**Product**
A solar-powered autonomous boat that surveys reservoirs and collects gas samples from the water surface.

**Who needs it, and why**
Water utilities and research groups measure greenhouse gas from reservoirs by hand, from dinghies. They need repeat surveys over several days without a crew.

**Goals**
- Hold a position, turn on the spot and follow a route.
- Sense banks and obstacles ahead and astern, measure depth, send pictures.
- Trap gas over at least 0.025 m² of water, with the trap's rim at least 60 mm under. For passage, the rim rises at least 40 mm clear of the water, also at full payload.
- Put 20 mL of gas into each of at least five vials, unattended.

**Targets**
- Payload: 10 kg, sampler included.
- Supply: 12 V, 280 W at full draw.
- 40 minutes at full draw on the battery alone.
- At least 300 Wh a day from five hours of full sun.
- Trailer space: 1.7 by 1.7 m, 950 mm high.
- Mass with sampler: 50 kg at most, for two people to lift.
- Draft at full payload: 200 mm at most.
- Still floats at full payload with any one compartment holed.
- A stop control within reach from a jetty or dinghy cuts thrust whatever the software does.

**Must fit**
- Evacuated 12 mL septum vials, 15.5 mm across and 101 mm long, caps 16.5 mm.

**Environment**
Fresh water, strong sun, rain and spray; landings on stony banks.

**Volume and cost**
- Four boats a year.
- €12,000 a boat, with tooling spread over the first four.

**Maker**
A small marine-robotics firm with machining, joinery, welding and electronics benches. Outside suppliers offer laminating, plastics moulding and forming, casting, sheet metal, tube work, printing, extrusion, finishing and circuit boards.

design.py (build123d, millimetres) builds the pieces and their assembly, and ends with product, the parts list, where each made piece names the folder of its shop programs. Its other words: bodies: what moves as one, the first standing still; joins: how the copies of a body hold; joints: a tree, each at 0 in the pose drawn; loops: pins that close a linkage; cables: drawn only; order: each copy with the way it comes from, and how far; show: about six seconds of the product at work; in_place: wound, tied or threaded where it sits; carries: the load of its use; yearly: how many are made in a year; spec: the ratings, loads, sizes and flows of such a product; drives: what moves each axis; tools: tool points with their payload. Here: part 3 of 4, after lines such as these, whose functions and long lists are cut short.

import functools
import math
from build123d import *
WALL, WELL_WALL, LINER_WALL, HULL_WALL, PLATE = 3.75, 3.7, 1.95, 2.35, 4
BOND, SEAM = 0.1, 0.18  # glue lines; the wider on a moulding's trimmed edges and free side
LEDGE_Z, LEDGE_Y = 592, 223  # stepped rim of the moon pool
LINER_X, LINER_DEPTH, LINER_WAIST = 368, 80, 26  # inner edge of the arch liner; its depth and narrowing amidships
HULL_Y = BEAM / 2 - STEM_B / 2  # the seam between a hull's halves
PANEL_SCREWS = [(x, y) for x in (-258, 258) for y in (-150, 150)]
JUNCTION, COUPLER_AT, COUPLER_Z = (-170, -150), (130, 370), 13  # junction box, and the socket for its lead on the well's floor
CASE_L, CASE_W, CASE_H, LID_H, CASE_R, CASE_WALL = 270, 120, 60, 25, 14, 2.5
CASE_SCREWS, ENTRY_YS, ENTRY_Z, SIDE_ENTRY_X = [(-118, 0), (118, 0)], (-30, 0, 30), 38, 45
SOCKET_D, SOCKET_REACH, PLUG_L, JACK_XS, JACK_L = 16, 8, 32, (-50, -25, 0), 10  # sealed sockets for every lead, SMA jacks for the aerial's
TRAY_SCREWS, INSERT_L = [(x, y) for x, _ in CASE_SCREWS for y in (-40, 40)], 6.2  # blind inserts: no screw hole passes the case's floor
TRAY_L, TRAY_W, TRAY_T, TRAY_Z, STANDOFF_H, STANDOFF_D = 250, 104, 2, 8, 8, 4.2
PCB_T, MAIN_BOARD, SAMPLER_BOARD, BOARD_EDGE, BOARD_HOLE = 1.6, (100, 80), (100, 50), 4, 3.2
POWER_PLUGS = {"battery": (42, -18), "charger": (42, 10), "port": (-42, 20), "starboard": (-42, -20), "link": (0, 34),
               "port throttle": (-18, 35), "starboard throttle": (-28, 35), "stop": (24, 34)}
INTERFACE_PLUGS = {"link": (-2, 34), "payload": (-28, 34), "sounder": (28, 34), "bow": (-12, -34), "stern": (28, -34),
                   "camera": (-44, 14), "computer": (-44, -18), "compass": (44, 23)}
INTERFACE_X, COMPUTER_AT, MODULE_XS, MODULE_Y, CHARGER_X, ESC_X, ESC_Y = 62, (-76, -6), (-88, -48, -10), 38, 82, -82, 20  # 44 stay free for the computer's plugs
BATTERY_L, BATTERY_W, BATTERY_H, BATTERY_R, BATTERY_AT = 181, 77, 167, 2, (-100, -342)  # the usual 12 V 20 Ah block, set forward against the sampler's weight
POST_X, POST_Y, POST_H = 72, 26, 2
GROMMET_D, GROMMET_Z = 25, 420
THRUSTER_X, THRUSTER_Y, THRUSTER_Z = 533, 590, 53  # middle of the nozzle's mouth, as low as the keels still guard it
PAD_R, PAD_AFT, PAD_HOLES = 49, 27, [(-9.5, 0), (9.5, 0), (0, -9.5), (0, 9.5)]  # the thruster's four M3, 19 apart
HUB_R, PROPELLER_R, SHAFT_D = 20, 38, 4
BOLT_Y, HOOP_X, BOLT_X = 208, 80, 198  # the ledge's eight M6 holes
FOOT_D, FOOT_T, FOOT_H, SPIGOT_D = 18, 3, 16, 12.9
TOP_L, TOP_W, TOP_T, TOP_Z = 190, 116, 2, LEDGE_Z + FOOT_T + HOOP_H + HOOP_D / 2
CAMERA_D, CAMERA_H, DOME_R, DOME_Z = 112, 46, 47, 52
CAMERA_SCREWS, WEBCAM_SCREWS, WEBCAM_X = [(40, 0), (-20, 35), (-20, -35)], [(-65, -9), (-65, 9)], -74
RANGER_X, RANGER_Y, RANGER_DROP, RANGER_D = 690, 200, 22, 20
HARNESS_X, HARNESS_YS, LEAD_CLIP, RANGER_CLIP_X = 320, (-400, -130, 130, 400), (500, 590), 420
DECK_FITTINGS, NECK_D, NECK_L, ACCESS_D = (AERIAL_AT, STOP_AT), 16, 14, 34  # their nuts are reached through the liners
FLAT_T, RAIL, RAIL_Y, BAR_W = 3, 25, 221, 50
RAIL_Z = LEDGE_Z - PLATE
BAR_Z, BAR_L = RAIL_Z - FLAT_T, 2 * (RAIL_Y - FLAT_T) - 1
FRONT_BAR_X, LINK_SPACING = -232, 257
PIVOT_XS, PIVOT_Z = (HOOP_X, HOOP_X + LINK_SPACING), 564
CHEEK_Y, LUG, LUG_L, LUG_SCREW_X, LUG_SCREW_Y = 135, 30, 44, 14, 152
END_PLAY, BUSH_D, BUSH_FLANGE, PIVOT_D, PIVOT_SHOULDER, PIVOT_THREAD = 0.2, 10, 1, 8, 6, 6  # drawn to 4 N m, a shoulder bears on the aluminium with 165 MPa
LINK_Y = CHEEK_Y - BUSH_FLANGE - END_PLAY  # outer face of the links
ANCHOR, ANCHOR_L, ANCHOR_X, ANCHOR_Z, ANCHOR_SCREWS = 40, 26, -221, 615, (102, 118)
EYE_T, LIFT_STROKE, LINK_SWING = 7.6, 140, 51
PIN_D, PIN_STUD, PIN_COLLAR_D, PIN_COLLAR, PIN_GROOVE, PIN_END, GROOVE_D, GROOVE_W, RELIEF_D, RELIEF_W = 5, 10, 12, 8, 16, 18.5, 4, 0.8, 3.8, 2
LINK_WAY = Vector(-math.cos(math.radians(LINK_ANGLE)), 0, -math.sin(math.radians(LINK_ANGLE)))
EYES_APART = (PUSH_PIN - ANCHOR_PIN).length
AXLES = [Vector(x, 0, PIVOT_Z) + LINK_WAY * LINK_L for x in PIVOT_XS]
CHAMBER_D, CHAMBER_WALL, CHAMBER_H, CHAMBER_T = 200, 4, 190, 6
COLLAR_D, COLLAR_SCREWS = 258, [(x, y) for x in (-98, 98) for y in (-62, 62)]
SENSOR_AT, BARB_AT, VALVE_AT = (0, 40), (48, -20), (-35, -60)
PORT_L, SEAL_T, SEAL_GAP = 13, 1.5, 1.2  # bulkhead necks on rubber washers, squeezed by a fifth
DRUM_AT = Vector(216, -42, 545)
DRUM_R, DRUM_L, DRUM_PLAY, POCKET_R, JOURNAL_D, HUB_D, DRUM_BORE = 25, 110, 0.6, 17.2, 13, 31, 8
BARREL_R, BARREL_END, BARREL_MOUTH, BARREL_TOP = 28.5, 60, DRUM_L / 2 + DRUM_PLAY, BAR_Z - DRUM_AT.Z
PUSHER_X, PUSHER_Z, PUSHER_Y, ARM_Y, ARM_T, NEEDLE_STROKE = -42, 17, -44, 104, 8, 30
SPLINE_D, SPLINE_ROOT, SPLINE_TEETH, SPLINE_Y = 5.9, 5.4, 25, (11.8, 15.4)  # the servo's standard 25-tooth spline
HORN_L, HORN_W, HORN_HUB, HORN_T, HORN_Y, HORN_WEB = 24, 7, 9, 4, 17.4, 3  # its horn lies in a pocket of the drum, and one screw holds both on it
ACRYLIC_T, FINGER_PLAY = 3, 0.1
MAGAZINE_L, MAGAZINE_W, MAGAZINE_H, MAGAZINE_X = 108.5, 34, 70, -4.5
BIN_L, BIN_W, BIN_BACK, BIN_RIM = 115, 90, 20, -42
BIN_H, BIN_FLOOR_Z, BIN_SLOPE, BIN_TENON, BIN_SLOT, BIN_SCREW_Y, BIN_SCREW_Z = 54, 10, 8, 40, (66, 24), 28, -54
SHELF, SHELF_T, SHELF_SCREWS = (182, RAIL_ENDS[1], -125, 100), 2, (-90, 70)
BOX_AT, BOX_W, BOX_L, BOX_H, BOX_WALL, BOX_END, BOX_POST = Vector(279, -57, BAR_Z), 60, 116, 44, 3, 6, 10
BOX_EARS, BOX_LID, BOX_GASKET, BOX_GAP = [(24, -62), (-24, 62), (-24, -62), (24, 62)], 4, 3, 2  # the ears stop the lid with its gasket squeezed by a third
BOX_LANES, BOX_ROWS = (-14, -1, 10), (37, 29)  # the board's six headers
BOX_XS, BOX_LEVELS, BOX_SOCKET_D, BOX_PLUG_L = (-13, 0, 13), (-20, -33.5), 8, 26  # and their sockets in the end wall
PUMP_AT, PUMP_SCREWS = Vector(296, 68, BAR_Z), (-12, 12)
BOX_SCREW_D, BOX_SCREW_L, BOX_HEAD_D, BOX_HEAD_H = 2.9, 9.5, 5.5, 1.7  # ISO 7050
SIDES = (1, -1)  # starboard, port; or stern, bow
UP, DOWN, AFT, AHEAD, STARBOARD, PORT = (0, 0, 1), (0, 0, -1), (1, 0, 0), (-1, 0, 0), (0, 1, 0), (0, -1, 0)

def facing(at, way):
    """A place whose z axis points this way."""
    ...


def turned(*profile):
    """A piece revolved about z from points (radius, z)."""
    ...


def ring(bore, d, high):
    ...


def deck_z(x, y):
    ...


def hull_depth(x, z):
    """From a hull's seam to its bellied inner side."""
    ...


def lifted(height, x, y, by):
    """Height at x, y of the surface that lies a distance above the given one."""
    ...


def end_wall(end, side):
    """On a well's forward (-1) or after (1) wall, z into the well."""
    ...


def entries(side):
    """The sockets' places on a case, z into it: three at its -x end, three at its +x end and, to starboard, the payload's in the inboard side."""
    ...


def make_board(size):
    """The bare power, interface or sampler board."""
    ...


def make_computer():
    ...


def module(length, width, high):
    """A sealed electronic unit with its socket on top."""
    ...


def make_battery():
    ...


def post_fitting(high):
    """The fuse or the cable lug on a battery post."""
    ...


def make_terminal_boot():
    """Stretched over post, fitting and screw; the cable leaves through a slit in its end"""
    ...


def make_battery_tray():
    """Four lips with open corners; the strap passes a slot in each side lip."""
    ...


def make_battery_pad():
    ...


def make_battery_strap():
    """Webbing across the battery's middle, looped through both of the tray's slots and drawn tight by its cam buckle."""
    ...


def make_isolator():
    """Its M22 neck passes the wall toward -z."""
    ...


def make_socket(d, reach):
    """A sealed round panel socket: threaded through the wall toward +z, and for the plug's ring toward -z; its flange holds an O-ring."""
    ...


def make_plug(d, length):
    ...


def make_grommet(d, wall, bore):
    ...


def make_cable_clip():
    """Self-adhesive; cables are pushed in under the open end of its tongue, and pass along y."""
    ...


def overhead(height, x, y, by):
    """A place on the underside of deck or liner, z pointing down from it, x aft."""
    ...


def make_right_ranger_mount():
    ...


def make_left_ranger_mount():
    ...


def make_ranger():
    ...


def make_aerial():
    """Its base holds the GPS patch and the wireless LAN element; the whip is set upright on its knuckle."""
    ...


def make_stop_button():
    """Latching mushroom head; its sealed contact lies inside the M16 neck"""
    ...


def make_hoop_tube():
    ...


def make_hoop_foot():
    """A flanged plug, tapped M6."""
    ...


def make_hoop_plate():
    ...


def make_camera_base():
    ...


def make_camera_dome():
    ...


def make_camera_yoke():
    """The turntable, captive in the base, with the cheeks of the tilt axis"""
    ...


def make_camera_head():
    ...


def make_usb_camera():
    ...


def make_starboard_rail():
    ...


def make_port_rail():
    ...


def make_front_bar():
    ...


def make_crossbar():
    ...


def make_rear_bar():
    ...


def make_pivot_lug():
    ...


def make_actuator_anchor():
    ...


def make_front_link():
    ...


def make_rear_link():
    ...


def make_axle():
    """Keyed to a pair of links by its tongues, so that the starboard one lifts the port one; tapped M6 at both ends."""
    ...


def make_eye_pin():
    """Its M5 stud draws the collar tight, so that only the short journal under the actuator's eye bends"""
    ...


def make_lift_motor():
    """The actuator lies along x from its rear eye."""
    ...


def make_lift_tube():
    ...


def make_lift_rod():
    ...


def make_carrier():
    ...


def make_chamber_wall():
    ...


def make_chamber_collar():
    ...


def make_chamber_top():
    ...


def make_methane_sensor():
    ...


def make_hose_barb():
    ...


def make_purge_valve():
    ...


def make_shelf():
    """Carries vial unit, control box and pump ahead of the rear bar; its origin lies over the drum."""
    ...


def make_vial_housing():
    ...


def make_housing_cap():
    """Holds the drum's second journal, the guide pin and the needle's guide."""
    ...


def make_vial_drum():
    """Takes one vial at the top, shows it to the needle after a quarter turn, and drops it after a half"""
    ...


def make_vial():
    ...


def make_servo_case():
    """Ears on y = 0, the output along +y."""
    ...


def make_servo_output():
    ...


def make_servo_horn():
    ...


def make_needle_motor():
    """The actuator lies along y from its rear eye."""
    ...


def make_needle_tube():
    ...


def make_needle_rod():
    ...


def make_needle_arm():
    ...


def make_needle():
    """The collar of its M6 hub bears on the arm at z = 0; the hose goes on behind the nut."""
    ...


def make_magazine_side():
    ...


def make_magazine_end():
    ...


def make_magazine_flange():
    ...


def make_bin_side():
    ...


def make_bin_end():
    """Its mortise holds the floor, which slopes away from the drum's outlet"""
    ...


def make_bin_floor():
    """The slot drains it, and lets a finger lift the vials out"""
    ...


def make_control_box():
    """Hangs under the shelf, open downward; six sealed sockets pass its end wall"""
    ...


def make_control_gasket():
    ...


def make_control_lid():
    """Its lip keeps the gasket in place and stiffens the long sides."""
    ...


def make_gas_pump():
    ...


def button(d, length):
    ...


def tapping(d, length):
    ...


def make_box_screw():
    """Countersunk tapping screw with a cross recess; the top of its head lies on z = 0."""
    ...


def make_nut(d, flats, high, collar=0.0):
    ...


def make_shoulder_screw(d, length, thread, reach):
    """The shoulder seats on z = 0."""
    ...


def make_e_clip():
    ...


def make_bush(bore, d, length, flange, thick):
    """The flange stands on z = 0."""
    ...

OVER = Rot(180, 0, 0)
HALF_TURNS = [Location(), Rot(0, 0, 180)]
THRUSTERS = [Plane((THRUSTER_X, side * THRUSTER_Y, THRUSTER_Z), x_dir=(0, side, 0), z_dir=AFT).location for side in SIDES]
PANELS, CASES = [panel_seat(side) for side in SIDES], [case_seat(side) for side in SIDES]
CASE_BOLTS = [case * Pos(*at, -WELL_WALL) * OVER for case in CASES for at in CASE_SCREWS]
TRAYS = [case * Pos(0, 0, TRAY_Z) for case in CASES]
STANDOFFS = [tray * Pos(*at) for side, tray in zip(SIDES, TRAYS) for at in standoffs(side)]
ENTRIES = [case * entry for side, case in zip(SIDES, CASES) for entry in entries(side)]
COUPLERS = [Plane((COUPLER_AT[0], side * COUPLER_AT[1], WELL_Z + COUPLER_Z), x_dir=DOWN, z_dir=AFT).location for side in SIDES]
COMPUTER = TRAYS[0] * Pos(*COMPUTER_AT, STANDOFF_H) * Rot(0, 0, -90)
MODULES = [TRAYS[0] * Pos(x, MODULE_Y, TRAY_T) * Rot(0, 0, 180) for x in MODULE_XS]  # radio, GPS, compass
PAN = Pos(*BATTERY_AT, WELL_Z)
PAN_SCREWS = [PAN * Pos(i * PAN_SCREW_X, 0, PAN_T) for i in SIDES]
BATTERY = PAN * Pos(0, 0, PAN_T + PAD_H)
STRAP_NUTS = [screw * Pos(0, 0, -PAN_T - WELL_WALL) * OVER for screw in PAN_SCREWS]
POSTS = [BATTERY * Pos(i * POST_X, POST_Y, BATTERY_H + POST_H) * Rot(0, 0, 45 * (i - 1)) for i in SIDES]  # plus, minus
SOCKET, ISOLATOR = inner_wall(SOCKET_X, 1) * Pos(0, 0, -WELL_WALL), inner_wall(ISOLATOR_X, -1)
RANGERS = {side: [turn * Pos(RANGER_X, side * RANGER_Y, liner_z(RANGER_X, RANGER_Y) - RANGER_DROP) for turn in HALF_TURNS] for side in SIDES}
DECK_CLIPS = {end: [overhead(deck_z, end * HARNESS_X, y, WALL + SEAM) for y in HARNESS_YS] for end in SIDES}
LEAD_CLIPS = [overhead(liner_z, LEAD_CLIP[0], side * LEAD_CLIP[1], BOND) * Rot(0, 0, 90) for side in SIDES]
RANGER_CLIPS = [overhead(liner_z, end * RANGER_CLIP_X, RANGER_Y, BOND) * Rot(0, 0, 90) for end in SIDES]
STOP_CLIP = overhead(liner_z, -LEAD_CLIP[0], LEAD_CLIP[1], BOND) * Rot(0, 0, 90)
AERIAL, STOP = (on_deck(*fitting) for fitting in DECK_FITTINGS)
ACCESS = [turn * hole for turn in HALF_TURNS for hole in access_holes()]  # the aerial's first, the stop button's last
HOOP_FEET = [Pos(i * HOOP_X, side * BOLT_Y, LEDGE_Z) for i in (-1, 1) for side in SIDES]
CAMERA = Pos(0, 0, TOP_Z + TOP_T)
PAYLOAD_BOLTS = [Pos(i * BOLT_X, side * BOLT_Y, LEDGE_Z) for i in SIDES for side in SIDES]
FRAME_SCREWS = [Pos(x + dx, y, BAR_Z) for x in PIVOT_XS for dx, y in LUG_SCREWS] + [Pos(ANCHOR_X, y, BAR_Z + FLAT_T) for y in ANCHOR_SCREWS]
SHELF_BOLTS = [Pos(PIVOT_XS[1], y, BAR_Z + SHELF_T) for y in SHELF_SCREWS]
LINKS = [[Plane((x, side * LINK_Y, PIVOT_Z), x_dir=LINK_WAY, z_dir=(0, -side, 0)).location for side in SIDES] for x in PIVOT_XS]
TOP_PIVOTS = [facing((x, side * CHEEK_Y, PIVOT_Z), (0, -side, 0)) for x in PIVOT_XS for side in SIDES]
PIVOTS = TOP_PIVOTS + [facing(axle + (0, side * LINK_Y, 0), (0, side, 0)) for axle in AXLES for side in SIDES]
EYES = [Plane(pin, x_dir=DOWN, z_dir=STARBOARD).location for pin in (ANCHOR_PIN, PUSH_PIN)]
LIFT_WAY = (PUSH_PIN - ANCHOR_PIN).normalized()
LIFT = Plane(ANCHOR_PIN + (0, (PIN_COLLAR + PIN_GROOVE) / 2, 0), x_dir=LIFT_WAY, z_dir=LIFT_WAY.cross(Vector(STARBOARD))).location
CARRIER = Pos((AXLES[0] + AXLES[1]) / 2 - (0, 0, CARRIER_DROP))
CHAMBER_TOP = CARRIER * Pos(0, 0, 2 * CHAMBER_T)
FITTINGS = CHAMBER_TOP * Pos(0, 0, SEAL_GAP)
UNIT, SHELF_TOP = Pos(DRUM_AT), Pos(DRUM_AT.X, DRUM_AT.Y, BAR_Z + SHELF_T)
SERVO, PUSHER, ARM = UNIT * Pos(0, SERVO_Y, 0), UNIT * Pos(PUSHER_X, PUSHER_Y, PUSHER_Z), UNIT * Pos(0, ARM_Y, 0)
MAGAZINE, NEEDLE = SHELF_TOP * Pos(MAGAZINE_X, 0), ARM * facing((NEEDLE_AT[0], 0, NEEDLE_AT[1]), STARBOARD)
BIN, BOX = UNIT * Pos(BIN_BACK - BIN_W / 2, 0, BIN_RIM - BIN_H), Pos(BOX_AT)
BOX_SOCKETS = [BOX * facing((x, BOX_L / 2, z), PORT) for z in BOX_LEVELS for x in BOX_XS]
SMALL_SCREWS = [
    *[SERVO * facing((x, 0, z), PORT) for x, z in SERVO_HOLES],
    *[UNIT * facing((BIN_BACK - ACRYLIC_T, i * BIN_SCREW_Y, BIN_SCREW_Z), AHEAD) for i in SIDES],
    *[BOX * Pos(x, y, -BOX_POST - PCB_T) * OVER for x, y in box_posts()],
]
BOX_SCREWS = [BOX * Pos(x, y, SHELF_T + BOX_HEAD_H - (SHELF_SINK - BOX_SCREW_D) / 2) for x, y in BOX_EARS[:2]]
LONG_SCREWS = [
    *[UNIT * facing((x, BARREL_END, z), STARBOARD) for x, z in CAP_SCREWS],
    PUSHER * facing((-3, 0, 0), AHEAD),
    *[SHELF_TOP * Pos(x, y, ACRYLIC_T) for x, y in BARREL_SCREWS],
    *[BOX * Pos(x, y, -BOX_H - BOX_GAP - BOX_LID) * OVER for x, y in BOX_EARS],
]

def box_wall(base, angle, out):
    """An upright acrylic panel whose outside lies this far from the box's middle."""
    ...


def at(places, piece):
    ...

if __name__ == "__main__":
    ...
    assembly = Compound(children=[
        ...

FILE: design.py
        *at([t * Pos(x, y, TRAY_T) for t in TRAYS for x, y in TRAY_SCREWS], button(4, 6)),  # Tray screw
        *at(CASE_BOLTS, ring(4.3, 9, 0.8)),  # Case washer
        *at([b * Pos(0, 0, 0.8) for b in CASE_BOLTS], button(4, 10)),  # Case screw
        *at(STANDOFFS, ring(3, STANDOFF_D, STANDOFF_H)),  # Standoff
        *at([s * Pos(0, 0, STANDOFF_H + PCB_T) for s in STANDOFFS], button(3, 6)),  # Board screw
        TRAYS[0] * Pos(INTERFACE_X, 0, STANDOFF_H) * make_board(MAIN_BOARD),  # Interface board-1
        COMPUTER * make_computer(),  # Computer-1
        MODULES[0] * module(33, 25, 10),  # Mesh radio-1
        MODULES[1] * module(32, 26, 8),  # GPS receiver-1
        MODULES[2] * module(25, 25, 6),  # Compass-1
        TRAYS[1] * Pos(0, 0, STANDOFF_H) * make_board(MAIN_BOARD),  # Power board-1
        TRAYS[1] * Pos(CHARGER_X, 0, TRAY_T) * module(54, 76, 16),  # Solar charger-1
        *at([TRAYS[1] * Pos(ESC_X, -side * ESC_Y, TRAY_T) * Rot(0, 0, 180) for side in SIDES], module(50, 26, 10)),  # Motor controller

        PAN * make_battery_tray(),  # Battery tray-1
        *at(PAN_SCREWS, make_battery_pad()),  # Battery pad
        BATTERY * make_battery(),  # Battery-1
        PAN * make_battery_strap(),  # Battery strap-1
        *at(PAN_SCREWS, button(5, 16)),  # Strap screw
        *at(STRAP_NUTS, ring(5.3, 10, 1)),  # Strap washer
        *at([n * Pos(0, 0, 1) for n in STRAP_NUTS], make_nut(5, 8, 4.7, 1.5)),  # Strap nut
        POSTS[0] * post_fitting(9),  # Battery fuse-1
        POSTS[0] * Pos(0, 0, 9) * button(5, 16),  # Fuse screw-1
        POSTS[1] * post_fitting(2),  # Battery lug-1
        POSTS[1] * Pos(0, 0, 2) * button(5, 10),  # Lug screw-1
        *at(POSTS, make_terminal_boot()),  # Terminal boot
        ISOLATOR * make_isolator(),  # Isolator switch-1
        ISOLATOR * Pos(0, 0, -WELL_WALL) * OVER * make_nut(22, 28, 6),  # Isolator nut-1
        SOCKET * make_socket(SOCKET_D, 12),  # Payload socket-1
        SOCKET * Pos(0, 0, WELL_WALL) * make_nut(16, 19, 3),  # Socket nut-1
        SOCKET * make_plug(SOCKET_D, PLUG_L),  # Payload plug-1
        *at([end_wall(end, side) for end in SIDES for side in SIDES], make_grommet(GROMMET_D, WELL_WALL, GROMMET_D - 4.5)),  # Grommet
        *at(ACCESS, make_grommet(ACCESS_D, LINER_WALL, 7)),  # Liner grommet
        *at(DECK_CLIPS[1] + LEAD_CLIPS + RANGER_CLIPS + [STOP_CLIP] + DECK_CLIPS[-1], make_cable_clip()),  # Cable clip
        *at(RANGERS[1], make_right_ranger_mount()),  # Right ranger mount
        *at(RANGERS[-1], make_left_ranger_mount()),  # Left ranger mount
        *at([m * facing((12, 0, 0), AFT) for m in RANGERS[1] + RANGERS[-1]], make_ranger()),  # Ranger
        AERIAL * make_aerial(),  # Aerial-1
        STOP * make_stop_button(),  # Stop button-1
        *at([f * Pos(0, 0, -WALL - SEAM) * OVER for f in (AERIAL, STOP)], make_nut(NECK_D, 19, 3)),  # Deck nut

        *at([Pos(i * HOOP_X, 0, LEDGE_Z + FOOT_T) for i in (-1, 1)], make_hoop_tube()),  # Hoop tube
        *at(HOOP_FEET, make_hoop_foot()),  # Hoop foot
        Pos(0, 0, TOP_Z) * make_hoop_plate(),  # Hoop plate-1
        *at([f * Pos(0, 0, -PLATE) * OVER for f in HOOP_FEET], ring(6.4, 12, 1.6)),  # Hoop washer
        *at([f * Pos(0, 0, -PLATE - 1.6) * OVER for f in HOOP_FEET], button(6, 16)),  # Hoop screw
        CAMERA * make_camera_base(),  # Camera base-1
        CAMERA * make_camera_dome(),  # Camera dome-1
        CAMERA * make_camera_yoke(),  # Camera yoke-1
        CAMERA * Pos(0, 0, DOME_Z) * make_camera_head(),  # Camera head-1
        *at([Pos(x, y, TOP_Z) * OVER for x, y in CAMERA_SCREWS], button(4, 10)),  # Camera screw
        CAMERA * make_usb_camera(),  # USB camera-1
        *at([Pos(x, y, TOP_Z) * OVER for x, y in WEBCAM_SCREWS], button(3, 6)),  # USB camera screw

        Pos(0, RAIL_Y, RAIL_Z) * OVER * make_starboard_rail(),  # Starboard rail-1
        Pos(0, -RAIL_Y, RAIL_Z) * Rot(0, 180, 0) * make_port_rail(),  # Port rail-1
        Pos(FRONT_BAR_X, 0, BAR_Z - FLAT_T) * make_front_bar(),  # Front bar-1
        Pos(PIVOT_XS[0], 0, BAR_Z - FLAT_T) * make_crossbar(),  # Crossbar-1
        Pos(PIVOT_XS[1], 0, BAR_Z - FLAT_T) * make_rear_bar(),  # Rear bar-1
        *at(PAYLOAD_BOLTS, ring(6.4, 12, 1.6)),  # Payload washer
        *at([b * Pos(0, 0, 1.6) for b in PAYLOAD_BOLTS], button(6, 16)),  # Payload bolt
        *at([b * Pos(0, 0, -PLATE - FLAT_T) * OVER for b in PAYLOAD_BOLTS], make_nut(6, 10, 5.2, 1.8)),  # Payload nut
        *at([Pos(x, 0, BAR_Z - FLAT_T) * t * Pos(0, CHEEK_Y, 0) * Rot(0, 180, 0) for x in PIVOT_XS for t in HALF_TURNS], make_pivot_lug()),  # Pivot lug
        Pos(ANCHOR_X, LINK_Y, BAR_Z) * Rot(0, 0, 180) * make_actuator_anchor(),  # Actuator anchor-1
        *at(FRAME_SCREWS + SHELF_BOLTS, button(4, 12)),  # Frame screw
        *at([s * Pos(0, 0, -2 * FLAT_T) * OVER for s in FRAME_SCREWS] + [s * Pos(0, 0, -SHELF_T - FLAT_T) * OVER for s in SHELF_BOLTS], make_nut(4, 7, 3.2, 1.8)),  # Frame nut
        *at(LINKS[0], make_front_link()),  # Front link
        *at(LINKS[1], make_rear_link()),  # Rear link
        *at([Plane(axle, x_dir=LINK_WAY, z_dir=STARBOARD).location for axle in AXLES], make_axle()),  # Axle
        *at(PIVOTS, make_shoulder_screw(PIVOT_D, PIVOT_SHOULDER, PIVOT_THREAD, 11)),  # Pivot screw
        *at([p * Pos(0, 0, END_PLAY + BUSH_FLANGE) * OVER for p in PIVOTS], make_bush(PIVOT_D + 0.02, BUSH_D, 4, 15, BUSH_FLANGE)),  # Pivot bush
        *at([p * Pos(0, 0, PIVOT_SHOULDER) * OVER for p in PIVOTS], ring(8.4, 16, 1.6)),  # Pivot washer
        *at([p * Pos(0, 0, -FLAT_T) * OVER for p in TOP_PIVOTS], make_nut(6, 10, 5.2, 1.8)),  # Pivot nut
        LIFT * make_lift_motor(),  # Lift motor-1
        LIFT * make_lift_tube(),  # Lift tube-1
        LIFT * make_lift_rod(),  # Lift rod-1
        *at(EYES, make_eye_pin()),  # Eye pin
        *at([e * Pos(0, 0, PIN_GROOVE + 0.05) for e in EYES], make_e_clip()),  # Eye clip
        *at([e * Pos(0, 0, -FLAT_T) * OVER for e in EYES], make_nut(5, 8, 4.7, 1.5)),  # Eye nut

        CARRIER * make_carrier(),  # Carrier-1
        CARRIER * make_chamber_collar(),  # Chamber collar-1
        CARRIER * Pos(0, 0, CHAMBER_T - CHAMBER_H) * make_chamber_wall(),  # Chamber wall-1
        CARRIER * Pos(0, 0, CHAMBER_T) * make_chamber_top(),  # Chamber top-1
        *at([CARRIER * Pos(x, y, CHAMBER_T) for x, y in COLLAR_SCREWS], button(4, 16)),  # Collar screw
        *at([CARRIER * Pos(x, y, -FLAT_T) * OVER for x, y in COLLAR_SCREWS], make_nut(4, 7, 3.2, 1.8)),  # Collar nut
        FITTINGS * Pos(*SENSOR_AT) * make_methane_sensor(),  # Methane sensor-1
        CHAMBER_TOP * Pos(*SENSOR_AT) * ring(16, 28, SEAL_T),  # Sensor seal-1
        CHAMBER_TOP * Pos(*SENSOR_AT, -CHAMBER_T) * OVER * make_nut(16, 22, 5),  # Sensor nut-1
        FITTINGS * Pos(*BARB_AT) * make_hose_barb(),  # Hose barb-1
        FITTINGS * Pos(*VALVE_AT) * make_purge_valve(),  # Purge valve-1
        *at([CHAMBER_TOP * Pos(*port) for port in (BARB_AT, VALVE_AT)], ring(12, 22, SEAL_T)),  # Port seal
        *at([CHAMBER_TOP * Pos(*port, -CHAMBER_T) * OVER for port in (BARB_AT, VALVE_AT)], make_nut(12, 17, 5)),  # Port nut

        SHELF_TOP * Pos(0, 0, -SHELF_T) * make_shelf(),  # Shelf-1
        UNIT * make_vial_housing(),  # Vial housing-1
        UNIT * make_housing_cap(),  # Housing cap-1
        UNIT * make_vial_drum(),  # Vial drum-1

        UNIT * facing((0, 0, POCKET_R), STARBOARD) * make_vial(),  # Vial-1
        SERVO * make_servo_case(),  # Servo case-1
        SERVO * make_servo_output(),  # Servo output-1
        SERVO * make_servo_horn(),  # Servo horn-1
        SERVO * facing((0, HORN_Y + HORN_WEB, 0), STARBOARD) * button(3, 10),  # Horn screw-1
        PUSHER * make_needle_motor(),  # Needle motor-1
        PUSHER * make_needle_tube(),  # Needle tube-1
        PUSHER * make_needle_rod(),  # Needle rod-1
        ARM * make_needle_arm(),  # Needle arm-1
        NEEDLE * make_needle(),  # Needle-1
        NEEDLE * Pos(0, 0, ARM_T) * make_nut(6, 10, 5.2, 1.8),  # Needle nut-1
        ARM * facing((PUSHER_X, ARM_T, PUSHER_Z), STARBOARD) * button(4, 16),  # Arm screw-1
        UNIT * facing((0, BARREL_END + 2, 0), STARBOARD) * turned((0, 0), (2, 0), (2.5, 0.5), (2.5, 69.5), (2, 70), (0, 70)),  # Guide pin-1
        SHELF_TOP * make_magazine_flange(),  # Magazine flange-1
        *at([box_wall(MAGAZINE, a, MAGAZINE_W / 2) for a in (0, 180)], make_magazine_side()),  # Magazine side
        *at([box_wall(MAGAZINE, a, MAGAZINE_L / 2) for a in (90, 270)], make_magazine_end()),  # Magazine end
        BIN * Pos(0, 0, BIN_FLOOR_Z) * Rot(0, -BIN_SLOPE, 0) * make_bin_floor(),  # Bin floor-1
        *at([box_wall(BIN, a, BIN_W / 2) for a in (0, 180)], make_bin_side()),  # Bin side
        *at([BIN * Plane.XZ.offset(y).location for y in (-BIN_L / 2, BIN_L / 2 - ACRYLIC_T)], make_bin_end()),  # Bin end
        BOX * make_control_box(),  # Control box-1
        BOX * Pos(0, 0, -BOX_POST) * Rot(0, 0, 90) * OVER * make_board(SAMPLER_BOARD),  # Sampler board-1
        BOX * Pos(0, 0, -BOX_H - BOX_GASKET) * make_control_gasket(),  # Control gasket-1
        BOX * Pos(0, 0, -BOX_H - BOX_GAP) * make_control_lid(),  # Control lid-1
        *at(BOX_SOCKETS, make_socket(BOX_SOCKET_D, BOX_END + 3)),  # Box socket
        *at([s * Pos(0, 0, BOX_END) for s in BOX_SOCKETS], make_nut(BOX_SOCKET_D, 10, 2.5)),  # Box nut
        *at(BOX_SOCKETS, make_plug(BOX_SOCKET_D, BOX_PLUG_L)),  # Box plug
        Pos(PUMP_AT) * make_gas_pump(),  # Gas pump-1
        *at([Pos(PUMP_AT + (0, y, SHELF_T)) for y in PUMP_SCREWS], button(3, 8)),  # Pump screw
        *at(SMALL_SCREWS, tapping(2.9, 9.5)),  # Short tapping screw
        *at(LONG_SCREWS, tapping(2.9, 13)),  # Long tapping screw
        *at(BOX_SCREWS, make_box_screw()),  # Box screw
    ])


# ================================================================ Product
def made(name, material, finish, **more):
    return {name: {"folder": name.lower().replace(" ", "_"), "material": material, "finish": finish, **more}}


def bought(name, what, finish, grams, material, **more):
    return {name: {"bought": what, "finish": finish, "grams": grams, "material": material, **more}}


def stainless(**names):
    return {name.replace("_", " "): {"bought": what, "finish": "stainless steel", "material": "stainless steel 316"} for name, what in names.items()}


def thread(male, d, pitch, first, last):
    return {"male": male, "d": d, "pitch": pitch, "from": list(first), "to": list(last)}


def tapped(centres, d, pitch, z0, z1):
    return [thread(False, d, pitch, (x, y, z0), (x, y, z1)) for x, y in centres]


def stud(d, pitch, z0, z1):
    return [thread(True, d, pitch, (0, 0, z0), (0, 0, z1))]


def connector(name, what, d, reach, grams):
    """A sealed, keyed socket and its plug. reach: the socket's thread through a wall, 0 for an in-line one."""
    return {**bought(f"{name} socket", f"IP68 round socket M{d}, {what}", BLACK, grams, "PA6-GF30", threads=(stud(d, 1, 0, reach) if reach else []) + stud(d, 1, -2, -8)),
            **bought(f"{name} plug", f"IP68 keyed cable plug M{d} with cord grip, {what}", BLACK, 1.5 * grams, "PA6-GF30", threads=tapped([(0, 0)], d, 1, -2.5, -8))}


def case_threads(side):
    return ([thread(False, SOCKET_D, 1, place.position, spot(place, 0, 0, 6)) for place in entries(side)]
            + tapped(CASE_SCREWS, 4, 0.7, 0, INSERT_L) + tapped(TRAY_SCREWS, 4, 0.7, TRAY_Z, TRAY_Z - INSERT_L))


def copies(name, *numbers):
    return [f"{name}-{n}" for n in numbers]


def run(name, first, last):
    return copies(name, *range(first, last + 1))


def joined(how, one, *others):
    return [[one, other, how] for other in others]


def put(what, way=None, travel=40):
    return {"put": [what] if isinstance(what, str) else what, **({"from": list(way), "travel": travel} if way else {})}


def group(name, *steps):
    return {"group": name, "steps": list(steps)}


def hinge(name, on, moves, place, axis, *limits):
    return {"name": name, "type": "hinge", "on": on, "moves": moves, "at": list(place), "axis": list(axis), **({"range": list(limits)} if limits else {})}


def slide(name, on, moves, place, axis, stroke, **more):
    return {**hinge(name, on, moves, place, axis, 0, stroke), "type": "slide", **more}


def spot(place, *local):
    return (place * Pos(*local)).position


def lead(d, *points, finish="black rubber"):
    """A cable through points on the boat, or (body, point); at each it heads between its neighbours, most toward the nearer."""
    bodies = [p[0] if isinstance(p, tuple) and isinstance(p[0], str) else "boat" for p in points]
    spots = [Vector(p if body == "boat" else p[1]) for p, body in zip(points, bodies)]
    legs = [(b - a) / (b - a).length ** 2 for a, b in zip(spots, spots[1:])]
    ways = [(a + b).normalized() for a, b in zip([legs[0], *legs], [*legs, legs[-1]])]
    return {"d": d, "finish": finish, "through": [[body, [round(v, 1) for v in p], [round(v, 3) for v in way]] for body, p, way in zip(bodies, spots, ways)]}


def entry(side, end, k):
    """Socket k (0 inboard to 2 outboard) at the forward (-1) or after (1) end of a case."""
    return CASES[side < 0] * entries(side)[3 * (side == end) + k]


def into_socket(socket):
    """The end of a pigtail inside a case."""
    return [spot(socket, 0, 0, SOCKET_REACH + 8), spot(socket, 0, 0, SOCKET_REACH)]


def from_plug(socket, length=PLUG_L):
    return [spot(socket, 0, 0, -length), spot(socket, 0, 0, -length - 5)]


def through_grommet(side, end, across, up=0):
    wall = end_wall(end, side).position + (0, side * across, up)
    return [wall - (end * 4, 0, 0), wall + (end * 12, 0, 0)]


def out_of_well(side, end, k):
    """From a case's plug through the grommet at that end of its well."""
    return [*from_plug(entry(side, end, k)), *through_grommet(side, end, 6.5 * (k - 1))]


def panel_lead(side):
    """From a panel's junction box to its plug, in a loose coil that lets the panel be lifted 400 and unplugged."""
    coupler = COUPLERS[side < 0]
    coil = [(COUPLER_AT[0] - 55 + 48 * math.cos(math.radians(a)), side * (COUPLER_AT[1] + 48 * math.sin(math.radians(a))), 510 - a / 4.6) for a in range(90, 496, 45)]
    return [*[spot(PANELS[side < 0], JUNCTION[0], JUNCTION[1] + y, 10) for y in (25, 45)], *coil, spot(coupler, -6, -side * 14, -PLUG_L - 55), *from_plug(coupler)[::-1]]


def across_deck(lane, end=1):
    """Port to starboard through the clips behind (1) or ahead of (-1) the moon pool."""
    sags = [overhead(deck_z, end * HARNESS_X, (a + b) / 2, WALL + 8) for a, b in zip(HARNESS_YS, HARNESS_YS[1:])]
    under = sorted((spot(place, 8 * lane, 0, 7) for place in DECK_CLIPS[end] + sags), key=lambda p: p.Y)
    x = end * (HARNESS_X - 25) + 8 * lane
    return [(x, -495, 440), *under, (x, 495, 440)]


def up_hoop(apart):
    """From the starboard well's forward grommet through the moon pool, and along the forward hoop tube."""
    return [(x + apart, y, z) for x, y, z in ((-282, 480, 440), (-280, 290, 515), (-200, 215, 535), (-105, 188, 556), (-92, 188, 600), (-93, 193, 660), (-93, 163, 703), (-88, 100, 716))]


def on_leg(side, x, z):
    """A cable's middle against a hull's inner side."""
    return (x, side * (HULL_Y - lifted(hull_depth, x, z, 5)), z)


def under_liner(side, apart):
    """Aft under the liner and through its clip."""
    clip = spot(LEAD_CLIPS[side < 0], -apart, 0, 7)
    return [(LINER_X - 8, side * (560 + apart), 408 - apart / 2), clip - (14, 0, 0), clip + (6, 0, 0)]


def down_leg(side, apart=0):
    """On from there down the rear leg's inner side, over the hull's belly."""
    return [*under_liner(side, apart), (545 + apart, side * 645, 350), *[on_leg(side, x + apart * (320 - z) / 25, z) for x, z in ((554, 275), (553, 235), (550, 200), (545, 172), (538, 150), (528, 120))]]


def to_thruster(side):
    return [*down_leg(side), *[(THRUSTER_X - 12, side * (THRUSTER_Y + out), THRUSTER_Z + HUB_R + up) for out, up in ((5, 22), (0, 0))]]


def to_rangers(end):
    """From the starboard well to the clip at which the lead forks, and on to the two rangers of that end."""
    clip, z = spot(RANGER_CLIPS[end < 0], 0, 0, 7), RANGERS[1][0].position.Z
    trunk = [*out_of_well(1, end, 0), (end * 295, 470, 430), (end * 320, 260, 500), (end * 365, RANGER_Y, clip.Z + 2), clip]
    forks = [[clip, (end * 470, RANGER_Y + 20 * (side - 1), clip.Z - 8), (end * 600, side * RANGER_Y - 20 * (side - 1), z + 4), (end * (RANGER_X - 30), side * RANGER_Y, z), (end * (RANGER_X - 14), side * RANGER_Y, z)] for side in SIDES]
    return trunk, forks


def on_tray(side, x, y, z):
    return spot(TRAYS[side < 0], x, y, z)


def power_plug(name, y=0):
    return Vector(0, -y) + on_tray(-1, *POWER_PLUGS[name], BOARD_TOP)


def interface_plug(name):
    """The plug, and a point from which its lead comes down to it."""
    x, y = INTERFACE_PLUGS[name]
    return [on_tray(1, INTERFACE_X + x, y, BOARD_TOP + up) for up in (0, 14)]


def into_computer(x, z):
    """Straight into one of the computer's sockets, over the length of a plug."""
    return [spot(COMPUTER, x, y, z + up) for y, up in ((76, 9), (62, 0), (40, 0))]


def jack(k, out):
    """On the axis of an aerial jack, this far outside the computer case's outboard wall."""
    return spot(CASES[0], JACK_XS[k], CASE_W / 2 + out, ENTRY_Z)


def in_box(row, lane):
    """From a header on the sampler board to its socket in the control box's end wall."""
    header, socket = BOX * Pos(BOX_LANES[lane], BOX_ROWS[row], -BOX_POST - PCB_T), BOX_SOCKETS[3 * row + lane]
    return [header.position, spot(header, 0, 1, -7 - 9 * row), spot(socket, 0, 0, BOX_END + 7), spot(socket, 0, 0, BOX_END + 3)]


def out_of_box(row, lane):
    return from_plug(BOX_SOCKETS[3 * row + lane], BOX_PLUG_L)


def seam_straps(k):
    return [f"{name} strap-{k}" for name in ("Keel", "Sill", "Right stem", "Left stem")]


def hull_steps(k, name, backing, foam):
    inward = (0, -SIDES[k - 1], 0)
    return group(name, put(f"Outer hull-{k}"), *[put(strap, inward) for strap in seam_straps(k)], put([backing, *run("Leg cap", 2 * k - 1, 2 * k)], inward),
                 put(f"{name.capitalize().replace('hull', 'inner hull')}-1", inward, 150), {**put(foam), "in_place": "poured"})


def thruster_steps(k, propeller, bracket):
    out, inward = (0, SIDES[k - 1], 0), (0, -SIDES[k - 1], 0)
    unit = [f"Thruster {part}-{k}" for part in ("nozzle", "base", "stator", "rotor")] + run("Thruster bush", 2 * k - 1, 2 * k) + [propeller]
    return [group(f"thruster {k}", put(unit), put(bracket, out), put(run("Thruster screw", 4 * k - 3, 4 * k), out)),
            put(f"@thruster {k}", inward, 60), put(run("Hull screw", 2 * k - 1, 2 * k), inward, 130)]


def case_steps(k, case, sockets, tray, first, last, *units):
    outward = {n: -ENTRIES[n - 1].z_axis.direction for n in sockets}
    return [group(f"tray {k}", put(tray), put(run("Standoff", first, last), DOWN), put(list(units), UP), put(run("Board screw", first, last), UP)),
            group(f"pod {k}", put(case), put(f"@tray {k}", UP, 80), put(run("Tray screw", 4 * k - 3, 4 * k), UP, 80), *[put(f"Case socket-{n}", way) for n, way in outward.items()]),
            put(f"@pod {k}", UP, 250), put(run("Case washer", 2 * k - 1, 2 * k), DOWN), put(run("Case screw", 2 * k - 1, 2 * k), DOWN), put(f"Case lid-{k}", UP, 200),
            *[{"put": [f"Case plug-{n}"], "path": [list(way * 15), [0, 0, 200]]} for n, way in outward.items()]]


def panel_steps(k):
    way = PANELS[k - 1].z_axis.direction
    return [put(f"Panel socket-{k}", UP, 250), {"put": [f"Panel plug-{k}"], "path": [[-15, 0, 0], [0, 0, 250]]},
            put(f"Panel gasket-{k}", UP, 80), put(run("Panel spacer", 4 * k - 3, 4 * k), way), put([f"Panel frame-{k}", f"Panel laminate-{k}", f"Solar cells-{k}"], UP, 80),
            put(run("Panel screw", 4 * k - 3, 4 * k), -way, 25)]


def pivot_steps(numbers, way):
    return [put(copies("Pivot washer", *numbers), way, 20), put(copies("Pivot screw", *numbers), way, 20)]


THRUSTER = "flooded brushless thruster 12 V 130 W, 76 mm propeller"
PANEL = "framed solar panel 18 V 40 W, 540 x 510 x 25"
DOME_CAMERA = "dome camera 12 V 6 W, IP66, with geared stepper motors for pan and tilt"
LIFT_ACTUATOR = "miniature linear actuator 12 V 8 W, 200 N, 8 mm/s, stroke 140, self-locking, IP54, with potentiometer and end switches"
NEEDLE_ACTUATOR = "miniature linear actuator 12 V 3 W, 40 N, 8 mm/s, stroke 30, self-locking, IP54, with end switches"
DRUM_SERVO = "splash-proof standard servo motor 5 V, 180 degrees, 1 N m"
CASE = "latched waterproof case 270 x 120 x 85, IP67"
FOAM = "two-part rigid closed-cell polyurethane buoyancy foam, 33 kg/m3"
ALUMINIUM, SHEET_ALUMINIUM, YELLOW, CREAM, BLACK = "aluminium 6061-T6", "aluminium 5052-H32", "#ffd400 plastic", "#e6e2cf plastic", "black plastic"
LINK_COPIES = ["Front link-1", "Front link-2", "Rear link-1", "Rear link-2"]
BOARD_TOP = STANDOFF_H + PCB_T
STERN_TRUNK, STERN_FORKS = to_rangers(1)
BOW_TRUNK, BOW_FORKS = to_rangers(-1)
AERIAL_FORK = Vector(60, 612, 410)

product = {
    "name": "Solar autonomous sampling catamaran",
    "yearly": 4,
    "pieces": {
        **made("Deck", "ASA", YELLOW), **made("Coaming", "ASA", YELLOW), **made("Ridge", "ASA", YELLOW), **made("Pool ledge", "ASA", YELLOW),
        **made("Starboard well", "ASA", YELLOW), **made("Port well", "ASA", YELLOW), **made("Arch liner", "ASA", YELLOW),
        **made("Starboard inner hull", "ASA", YELLOW), **made("Port inner hull", "ASA", YELLOW), **made("Outer hull", "ASA", YELLOW),
        **made("Arch rib", "plywood", "plywood"), **made("Edge cleat", "plywood", "plywood"), **made("Leg cap", "plywood", "plywood"),
        **made("Sheer clamp", "cedar", "#ffd400 paint"), **made("Well cleat", "ASA", YELLOW), **made("Keel strap", "ASA", YELLOW), **made("Sill strap", "ASA", YELLOW),
        **made("Right stem strap", "PA12", "white plastic"), **made("Left stem strap", "PA12", "white plastic"),
        **bought("Buoyancy block", FOAM, CREAM, 1040, "expanded rigid polyurethane resin"), **bought("Port buoyancy block", FOAM, CREAM, 1040, "expanded rigid polyurethane resin"),
        **made("Backing block", "PA12", "white plastic"), **made("Port backing block", "PA12", "white plastic"), **made("Thruster bracket", "PA12", BLACK), **made("Port thruster bracket", "PA12", BLACK),
        **bought("Depth sounder", "potted depth transducer 200 kHz, 12 V 0.5 W, 16 mm body", BLACK, 15, "polyurethane"),
        **bought("Thruster nozzle", THRUSTER, BLACK, 105, "PC", threads=[thread(False, 3, 0.5, (PAD_R, y, PAD_AFT + z), (PAD_R - 6.5, y, PAD_AFT + z)) for y, z in PAD_HOLES]),
        **bought("Thruster base", THRUSTER, BLACK, 55, "PC"), **bought("Thruster stator", THRUSTER, "copper", 20, "epoxy-coated copper winding"),
        **bought("Thruster bush", THRUSTER, "grey plastic", 0.2, "acetal (POM)"), **bought("Thruster rotor", THRUSTER, "stainless steel", 60, "stainless steel 316"),
        **bought("Starboard propeller", THRUSTER, "#2a6fb8 plastic", 15, "PC"), **bought("Port propeller", THRUSTER, "#2a6fb8 plastic", 15, "PC"),

        **made("Panel gasket", "foam", "black rubber"), **connector("Panel", "in-line, 2 pins, 15 A", SOCKET_D, 0, 10),
        # the spacer's lugs keep an undone thumb screw in the well's flange; they are not drawn
        **bought("Panel spacer", "self-retaining nylon spacer for M5, 8 x 4", "white plastic", 0.13, "PA6"),
        **bought("Panel screw", "knurled thumb screw M5 x 16, high collar, A4", "stainless steel", 22, "stainless steel 316", threads=stud(5, 0.8, 0, -16)),
        **bought("Panel frame", PANEL, "aluminium", 650, "aluminium 6063-T6", threads=tapped(PANEL_SCREWS, 5, 0.8, 0, 12)),
        **bought("Panel laminate", PANEL, "white plastic", 1850, "glass laminate"), **bought("Solar cells", PANEL, "#2c3560 plastic", 100, "silicon"),
        # the computer's case has a seventh socket, and three sealed SMA bulkhead jacks that are drawn as part of it
        **bought("Case", CASE, YELLOW, 300, "PP", threads=case_threads(-1)), **bought("Computer case", CASE, YELLOW, 315, "PP", threads=case_threads(1)),
        **bought("Case lid", CASE, YELLOW, 170, "PP"),
        # one shell with differently keyed inserts: 4 power pins for battery (two a pole), panels and thrusters, 8 signal pins for the rest
        **connector("Case", "4 pins of 16 A or 8 pins of 5 A", SOCKET_D, SOCKET_REACH, 6), "Standoff": {"bought": "STANDOFF M3x8"},
        **made("Computer tray", SHEET_ALUMINIUM, "aluminium"), **made("Power tray", SHEET_ALUMINIUM, "aluminium"),
        **made("Interface board", "FR4", "green plastic"), **made("Power board", "FR4", "green plastic"), **made("Sampler board", "FR4", "green plastic"),
        **bought("Computer", "quad-core single-board computer 1.5 GHz, 5 V 4 W, with wireless LAN stick", "#1f4f8a plastic", 65, "FR4"),
        **bought("Mesh radio", "IEEE 802.15.4 radio module 2.4 GHz, USB, with aerial socket, 5 V 0.3 W", "blue plastic", 12, "FR4"),
        **bought("GPS receiver", "GPS module, USB, with aerial socket, 5 V 0.2 W", "#b9a27a plastic", 16, "FR4"),
        **bought("Compass", "tilt-compensated compass module, 5 V 0.1 W", "red plastic", 5, "FR4"),
        **bought("Solar charger", "solar charge controller for LiFePO4, 14.4 V 8 A, potted", BLACK, 110, "ABS"),
        **bought("Motor controller", "reversing sensorless brushless speed controller 12 V 30 A", "blue plastic", 32, "FR4"),
        **made("Battery tray", SHEET_ALUMINIUM, "aluminium"), **made("Battery pad", "foam", "black rubber"),
        **bought("Battery strap", "polyester webbing strap 25 mm with plastic cam buckle", "black fabric", 30, "fabric"),
        **bought("Terminal boot", "insulating rubber boot for a battery terminal", "black rubber", 5, "rubber EPDM"),
        **bought("Battery", "LiFePO4 battery 12 V 20 Ah with 30 A protection board and thermistor", "dark grey plastic", 2800, "ABS",
                 threads=tapped([(-POST_X, POST_Y), (POST_X, POST_Y)], 5, 0.8, BATTERY_H + POST_H, BATTERY_H - 8)),
        **bought("Battery fuse", "terminal fuse 30 A", "red plastic", 18, "PBT-GF30"), **bought("Battery lug", "tinned ring terminal M5, 6 mm2", "tin", 4, "copper"),
        **bought("Isolator switch", "two-pole isolator switch 100 A, M22 neck, IP67, with shrouded studs", "red plastic", 90, "PA6-GF30", threads=stud(22, 1.5, 0, -14)),
        **bought("Isolator nut", "nylon panel nut M22 x 1.5", BLACK, 3, "PA6", threads=tapped([(0, 0)], 22, 1.5, 0, 6)),
        **connector("Payload", "6 pins, 5 A", SOCKET_D, 12, 6),
        **bought("Socket nut", "panel nut M16 x 1", "chrome", 3, "nickel-plated brass", threads=tapped([(0, 0)], 16, 1, 0, 3)),
        **bought("Grommet", "rubber grommet for a 25 mm hole, 4 mm panel", "black rubber", 2, "rubber EPDM"),
        **bought("Liner grommet", "rubber membrane grommet for a 34 mm hole, 2 mm panel", "black rubber", 4, "rubber EPDM"),
        **bought("Aerial", "combination aerial, IP67: GPS, wireless LAN and 2.4 GHz whip, M16 stud, three SMA leads", BLACK, 95, "ASA", threads=stud(NECK_D, 1, 0, -NECK_L)),
        **bought("Stop button", "latching emergency stop switch, one opening contact 3 A, M16 neck, IP67", "red plastic", 25, "PA6-GF30", threads=stud(NECK_D, 1, 0, -NECK_L)),
        **bought("Deck nut", "panel nut M16 x 1", "chrome", 3, "nickel-plated brass", threads=tapped([(0, 0)], NECK_D, 1, 0, 3)),
        **bought("Cable clip", "self-adhesive nylon cable clip 30 x 16", BLACK, 2, "PA6"),
        **made("Right ranger mount", "PA12", YELLOW), **made("Left ranger mount", "PA12", YELLOW),
        **bought("Ranger", "sealed ultrasonic range sensor 5 V 0.02 W, 20 mm body", BLACK, 20, "PVC"),

        **made("Hoop tube", ALUMINIUM, "aluminium"), **made("Hoop foot", ALUMINIUM, "aluminium"), **made("Hoop plate", SHEET_ALUMINIUM, "aluminium"),
        **bought("Camera base", DOME_CAMERA, "white plastic", 280, "ASA", threads=tapped(CAMERA_SCREWS, 4, 0.7, 0, 10)),
        **bought("Camera dome", DOME_CAMERA, "#1b2028 plastic", 35, "smoked PC"), **bought("Camera yoke", DOME_CAMERA, BLACK, 60, "ABS"), **bought("Camera head", DOME_CAMERA, BLACK, 55, "ABS"),
        **bought("USB camera", "USB camera 5 V 1 W in a sealed housing", "dark grey plastic", 30, "ASA", threads=tapped(WEBCAM_SCREWS, 3, 0.5, 0, 6)),

        **made("Starboard rail", ALUMINIUM, "aluminium"), **made("Port rail", ALUMINIUM, "aluminium"),
        **made("Front bar", ALUMINIUM, "aluminium"), **made("Crossbar", ALUMINIUM, "aluminium"), **made("Rear bar", ALUMINIUM, "aluminium"),
        **made("Pivot lug", ALUMINIUM, "aluminium"), **made("Actuator anchor", ALUMINIUM, "aluminium"),
        **made("Front link", ALUMINIUM, "aluminium"), **made("Rear link", ALUMINIUM, "aluminium"), **made("Axle", ALUMINIUM, "aluminium"),
        **bought("Pivot screw", "shoulder screw 8 x 6, M6, A4", "stainless steel", 10, "stainless steel 316", threads=stud(PIVOT_THREAD, 1, -2, -11)),
        **made("Eye pin", "stainless steel 316", "stainless steel", threads=stud(PIN_D, 0.8, -RELIEF_W, -PIN_STUD)), "Eye clip": {"bought": "DIN6799 4", "finish": "stainless steel"},
        **bought("Pivot bush", "flanged plain bush 8 x 10 x 4, flange 15, plastic", "dark grey plastic", 0.3, "filled pa6 with solid lubricant"),
        "Pivot washer": {"bought": "NYLON M8"},
        **bought("Lift motor", LIFT_ACTUATOR, BLACK, 42, "PA6-GF30"), **bought("Lift tube", LIFT_ACTUATOR, "aluminium", 26, "aluminium 6063-T6"), **bought("Lift rod", LIFT_ACTUATOR, "aluminium", 16, "aluminium 6063-T6"),

        **made("Carrier", SHEET_ALUMINIUM, "aluminium"), **made("Chamber collar", "acrylic", "#c9ced2 plastic"),
        **made("Chamber wall", "PVC", "#c9ced2 plastic"), **made("Chamber top", "acrylic", "#17402f plastic"),
        **bought("Methane sensor", "infrared methane sensor 5 V 0.4 W, M16 nose", "white plastic", 15, "PA6", threads=stud(16, 1.5, 0, -PORT_L)),
        **bought("Sensor seal", "flat rubber washer 16 x 28 x 1.5", "black rubber", 0.7, "rubber NBR"), **bought("Port seal", "flat rubber washer 12 x 22 x 1.5", "black rubber", 0.5, "rubber NBR"),
        **bought("Sensor nut", "nylon lock nut M16 x 1.5", "white plastic", 1.3, "PA6", threads=tapped([(0, 0)], 16, 1.5, 0, 5)),
        **bought("Port nut", "nylon lock nut M12 x 1.5", "white plastic", 0.8, "PA6", threads=tapped([(0, 0)], 12, 1.5, 0, 5)),
        **bought("Hose barb", "bulkhead hose barb M12, hose 4 mm, nylon", "white plastic", 3, "PA6", threads=stud(12, 1.5, 0, -PORT_L)),
        **bought("Purge valve", "solenoid valve 2/2, 12 V 4 W, closed at rest, M12 port", "dark grey plastic", 90, "PA6-GF30", threads=stud(12, 1.5, 0, -PORT_L)),

        **made("Shelf", SHEET_ALUMINIUM, "aluminium"), **made("Vial housing", "PA12", CREAM), **made("Housing cap", "PA12", CREAM),
        **made("Vial drum", "PA12", CREAM), **made("Needle arm", "PA12", CREAM), **made("Control box", "PA12", "#e6e2cf paint"), **made("Control lid", "PA12", "#e6e2cf paint"),
        # one shell with six differently keyed inserts, so that each plug fits its own socket only; the keys are not drawn
        **made("Control gasket", "foam", "black rubber"), **connector("Box", "6 pins, 2 A", BOX_SOCKET_D, BOX_END + 3, 2),
        **bought("Box nut", "panel nut M8 x 1", "chrome", 0.8, "nickel-plated brass", threads=tapped([(0, 0)], BOX_SOCKET_D, 1, 0, 2.5)),
        **bought("Vial", "evacuated 12 mL septum vial 15.5 x 101", "clear", 14, "glass", prop=True),
        **bought("Servo case", DRUM_SERVO, BLACK, 53.8, "pa6, glass-filled"), **bought("Servo output", DRUM_SERVO, "brass", 1.2, "brass", threads=[thread(False, 3, 0.5, (0, SPLINE_Y[1], 0), (0, SPLINE_Y[1] - 7, 0))]),
        **bought("Servo horn", "double-arm horn 24 x 7 with a 25-tooth splined bore", "aluminium", 2, ALUMINIUM),
        **bought("Needle motor", NEEDLE_ACTUATOR, BLACK, 22, "PA6-GF30"), **bought("Needle tube", NEEDLE_ACTUATOR, "aluminium", 11, "aluminium 6063-T6"),
        **bought("Needle rod", NEEDLE_ACTUATOR, "aluminium", 7, "aluminium 6063-T6", threads=[thread(False, 4, 0.7, (0, ARM_Y - PUSHER_Y, 0), (0, ARM_Y - PUSHER_Y - 10, 0))]),
        **bought("Needle", "hollow needle 0.8 x 40 on an M6 bulkhead hub with hose tail", "stainless steel", 5, "stainless steel 316", threads=stud(6, 1, 2, 16)),
        **made("Magazine flange", "acrylic", CREAM), **made("Magazine side", "acrylic", CREAM), **made("Magazine end", "acrylic", CREAM),
        **made("Bin floor", "acrylic", CREAM), **made("Bin side", "acrylic", CREAM), **made("Bin end", "acrylic", CREAM),
        **bought("Gas pump", "splash-proof diaphragm gas pump 12 V 2 W, 0.5 L/min, 1 bar", BLACK, 60, "PA6-GF30", threads=tapped([(0, y) for y in PUMP_SCREWS], 3, 0.5, 0, -8)),
        **bought("Box screw", f"countersunk tapping screw ISO 7050 ST{BOX_SCREW_D} x {BOX_SCREW_L}", "stainless steel", 0.4, "stainless steel 316",
                 threads=stud(BOX_SCREW_D, -1.1, -BOX_HEAD_H, -BOX_SCREW_L)),

        # nuts are self-locking; screws in metal threads carry a nylon locking patch
        **stainless(Hull_screw="TAPPING 4.2x25", Thruster_screw="ISO7380 M3x10", Horn_screw="ISO7380 M3x10", Case_screw="ISO7380 M4x10", Tray_screw="ISO7380 M4x6",
                    Case_washer="ISO7089 M4", Strap_washer="ISO7089 M5", Hoop_washer="ISO7089 M6", Payload_washer="ISO7089 M6", Needle_nut="ISO7040 M6",
                    Board_screw="ISO7380 M3x6", Strap_screw="ISO7380 M5x16", Strap_nut="ISO7040 M5", Fuse_screw="ISO7380 M5x16", Lug_screw="ISO7380 M5x10",
                    Hoop_screw="ISO7380 M6x16", Camera_screw="ISO7380 M4x10", USB_camera_screw="ISO7380 M3x6", Payload_bolt="ISO7380 M6x16", Payload_nut="ISO7040 M6",
                    Frame_screw="ISO7380 M4x12", Frame_nut="ISO10511 M4", Pivot_nut="ISO7040 M6", Eye_nut="ISO7040 M5", Collar_screw="ISO7380 M4x16", Collar_nut="ISO10511 M4",
                    Arm_screw="ISO7380 M4x16", Guide_pin="ISO2338 5x70", Pump_screw="ISO7380 M3x8", Short_tapping_screw="TAPPING 2.9x9.5", Long_tapping_screw="TAPPING 2.9x13"),
    },
    "bodies": {
        "boat": ["Deck-1"],
        "starboard rotor": ["Thruster rotor-1", "Starboard propeller-1"],
        "port rotor": ["Thruster rotor-2", "Port propeller-1"],
        "front links": [*LINK_COPIES[:2], "Axle-1", *run("Pivot bush", 1, 2), *run("Pivot screw", 5, 6), *run("Pivot washer", 5, 6), "Eye pin-2", "Eye clip-2", "Eye nut-2"],
        "rear links": [*LINK_COPIES[2:], "Axle-2", *run("Pivot bush", 3, 4), *run("Pivot screw", 7, 8), *run("Pivot washer", 7, 8)],
        "chamber": ["Carrier-1", *run("Pivot bush", 5, 8), "Chamber collar-1", "Chamber wall-1", "Chamber top-1", *run("Collar screw", 1, 4), *run("Collar nut", 1, 4),
                    "Methane sensor-1", "Hose barb-1", "Purge valve-1", "Sensor seal-1", "Sensor nut-1", *run("Port seal", 1, 2), *run("Port nut", 1, 2)],
        "lift actuator": ["Lift motor-1", "Lift tube-1"],
        "lift rod": ["Lift rod-1"],
        "drum": ["Vial drum-1", "Servo output-1", "Servo horn-1", "Horn screw-1", "Vial-1"],
        "needle carriage": ["Needle rod-1", "Needle arm-1", "Needle-1", "Needle nut-1", "Arm screw-1"],
        "camera yoke": ["Camera yoke-1"],
        "camera head": ["Camera head-1"],
    },
    "joins": [
        # methacrylate adhesive in the shell; gaskets and cable clips are self-adhesive
        *joined("glue", "Starboard inner hull-1", "Outer hull-1", *seam_straps(1), *run("Leg cap", 1, 2), "Buoyancy block-1", "Backing block-1", *run("Arch liner", 1, 2)),
        *joined("glue", "Port inner hull-1", "Outer hull-2", *seam_straps(2), *run("Leg cap", 3, 4), "Port buoyancy block-1", "Port backing block-1", *run("Arch liner", 1, 2)),
        *joined("glue", "Outer hull-1", *seam_straps(1), *run("Leg cap", 1, 2), "Buoyancy block-1", "Backing block-1"),
        *joined("glue", "Outer hull-2", *seam_straps(2), *run("Leg cap", 3, 4), "Port buoyancy block-1", "Port backing block-1"),
        *joined("glue", "Deck-1", *run("Outer hull", 1, 2), *run("Arch liner", 1, 2), *run("Arch rib", 1, 2), *run("Edge cleat", 1, 2), *run("Coaming", 1, 2), *run("Sheer clamp", 1, 2),
                *run("Cable clip", 1, 4), *run("Cable clip", 10, 13)),
        *joined("glue", "Coaming-1", *run("Sheer clamp", 1, 2), *copies("Well cleat", 1, 4)), *joined("glue", "Coaming-2", *run("Sheer clamp", 1, 2), *copies("Well cleat", 2, 3)),
        *joined("glue", "Starboard well-1", "Sheer clamp-1", *run("Well cleat", 1, 2), "Pool ledge-1", "Panel socket-1"),
        *joined("glue", "Port well-1", "Sheer clamp-2", *run("Well cleat", 3, 4), "Pool ledge-1", "Panel socket-2"),
        *[[coaming, other, "glue"] for coaming in run("Coaming", 1, 2) for other in (*run("Ridge", 1, 2), "Pool ledge-1", "Starboard well-1", "Port well-1")],
        *joined("glue", "Pool ledge-1", *run("Ridge", 1, 2)), ["Starboard well-1", "Panel gasket-1", "glue"], ["Port well-1", "Panel gasket-2", "glue"],
        *joined("glue", "Arch liner-1", "Arch rib-1", "Edge cleat-1", *copies("Leg cap", 1, 4), "Right ranger mount-1", "Left ranger mount-1", *run("Cable clip", 5, 7)),
        *joined("glue", "Arch liner-2", "Arch rib-2", "Edge cleat-2", *copies("Leg cap", 2, 3), "Right ranger mount-2", "Left ranger mount-2", *run("Cable clip", 8, 9)),
        # bedded in silicone, which lets them be pushed out again
        ["Depth sounder-1", "Thruster bracket-1", "glue"],
        *[[ranger, mount, "glue"] for ranger, mount in zip(run("Ranger", 1, 4), run("Right ranger mount", 1, 2) + run("Left ranger mount", 1, 2))],
        # a panel's cells are laminated, and the laminate is sealed into its frame
        *[[f"Panel laminate-{k}", f"{other}-{k}", "glue"] for k in (1, 2) for other in ("Panel frame", "Solar cells")],
        *joined("press", "Computer tray-1", *run("Standoff", 1, 8)), *joined("press", "Power tray-1", *run("Standoff", 9, 12)),
        *joined("glue", "Computer tray-1", "Mesh radio-1", "GPS receiver-1", "Compass-1"), *joined("glue", "Power tray-1", "Solar charger-1", *run("Motor controller", 1, 2)),
        # TIG welds
        *joined("weld", "Hoop tube-1", *run("Hoop foot", 1, 2), "Hoop plate-1"), *joined("weld", "Hoop tube-2", *run("Hoop foot", 3, 4), "Hoop plate-1"),
        *joined("weld", "Starboard rail-1", "Front bar-1", "Crossbar-1", "Rear bar-1"), *joined("weld", "Port rail-1", "Front bar-1", "Crossbar-1", "Rear bar-1"),
        # the bushes are sold oversize for an H7 seat and drawn at its size
        *[[bush, strip, "press"] for bush, strip in zip(run("Pivot bush", 1, 8), LINK_COPIES + 4 * ["Carrier-1"])],
        *joined("glue", "Chamber wall-1", "Chamber collar-1", "Chamber top-1"),
        *joined("tie", "Battery strap-1", "Battery tray-1", "Battery-1"), *joined("glue", "Battery tray-1", *run("Battery pad", 1, 2)),
        ["Terminal boot-1", "Battery fuse-1", "clamp"], ["Terminal boot-2", "Battery lug-1", "clamp"],
        ["Vial-1", "Vial drum-1", "rests"], ["Guide pin-1", "Housing cap-1", "glue"],
        *[[a, b, "glue"] for a in run("Magazine side", 1, 2) for b in [*run("Magazine end", 1, 2), "Magazine flange-1"]],
        *[[a, b, "glue"] for a in run("Bin end", 1, 2) for b in [*run("Bin side", 1, 2), "Bin floor-1"]],
    ],
    "joints": [
        hinge("starboard propeller", "boat", "starboard rotor", THRUSTERS[0].position, AFT),
        hinge("port propeller", "boat", "port rotor", THRUSTERS[1].position, AFT),
        hinge("front swing", "boat", "front links", (PIVOT_XS[0], 0, PIVOT_Z), PORT, 0, LINK_SWING),
        hinge("rear swing", "boat", "rear links", (PIVOT_XS[1], 0, PIVOT_Z), PORT, 0, LINK_SWING),
        hinge("carrier pivot", "front links", "chamber", AXLES[0], STARBOARD, 0, LINK_SWING),
        hinge("actuator pivot", "boat", "lift actuator", LIFT.position, STARBOARD, -3, 3),
        slide("chamber lift", "lift actuator", "lift rod", LIFT.position, LIFT_WAY, LIFT_STROKE),
        hinge("vial feed", "boat", "drum", DRUM_AT, PORT, 0, 180),
        slide("needle", "boat", "needle carriage", PUSHER.position, PORT, NEEDLE_STROKE, after={"vial feed": 90}),
        hinge("camera pan", "boat", "camera yoke", CAMERA.position, UP, -170, 170),
        hinge("camera tilt", "camera yoke", "camera head", spot(CAMERA, 0, 0, DOME_Z), STARBOARD, -10, 80),
    ],
    "loops": [
        {"between": ["rear links", "chamber"], "at": list(AXLES[1]), "axis": STARBOARD},
        {"between": ["lift rod", "front links"], "at": list(spot(LIFT, EYES_APART, 0, 0)), "axis": STARBOARD},
    ],
    # the two actuators have no brakes: their screws lock themselves
    "drives": [
        {"joint": "starboard propeller", "by": ["Thruster stator-1", "Thruster rotor-1"], "rated": 0.2, "peak": 0.24, "speed": 25200},
        {"joint": "port propeller", "by": ["Thruster stator-2", "Thruster rotor-2"], "rated": 0.2, "peak": 0.24, "speed": 25200},
        {"joint": "chamber lift", "by": ["Lift tube-1", "Lift rod-1"], "rated": 100, "peak": 200, "speed": 8, "brake": True},
        {"joint": "vial feed", "by": ["Servo case-1", "Servo output-1"], "rated": 0.33, "peak": 1, "speed": 300},
        {"joint": "needle", "by": ["Needle tube-1", "Needle rod-1"], "rated": 22, "peak": 40, "speed": 8, "brake": True},
        {"joint": "camera pan", "by": ["Camera base-1", "Camera yoke-1"], "rated": 0.05, "peak": 0.1, "speed": 100},
        {"joint": "camera tilt", "by": ["Camera yoke-1", "Camera head-1"], "rated": 0.03, "peak": 0.05, "speed": 100},
    ],
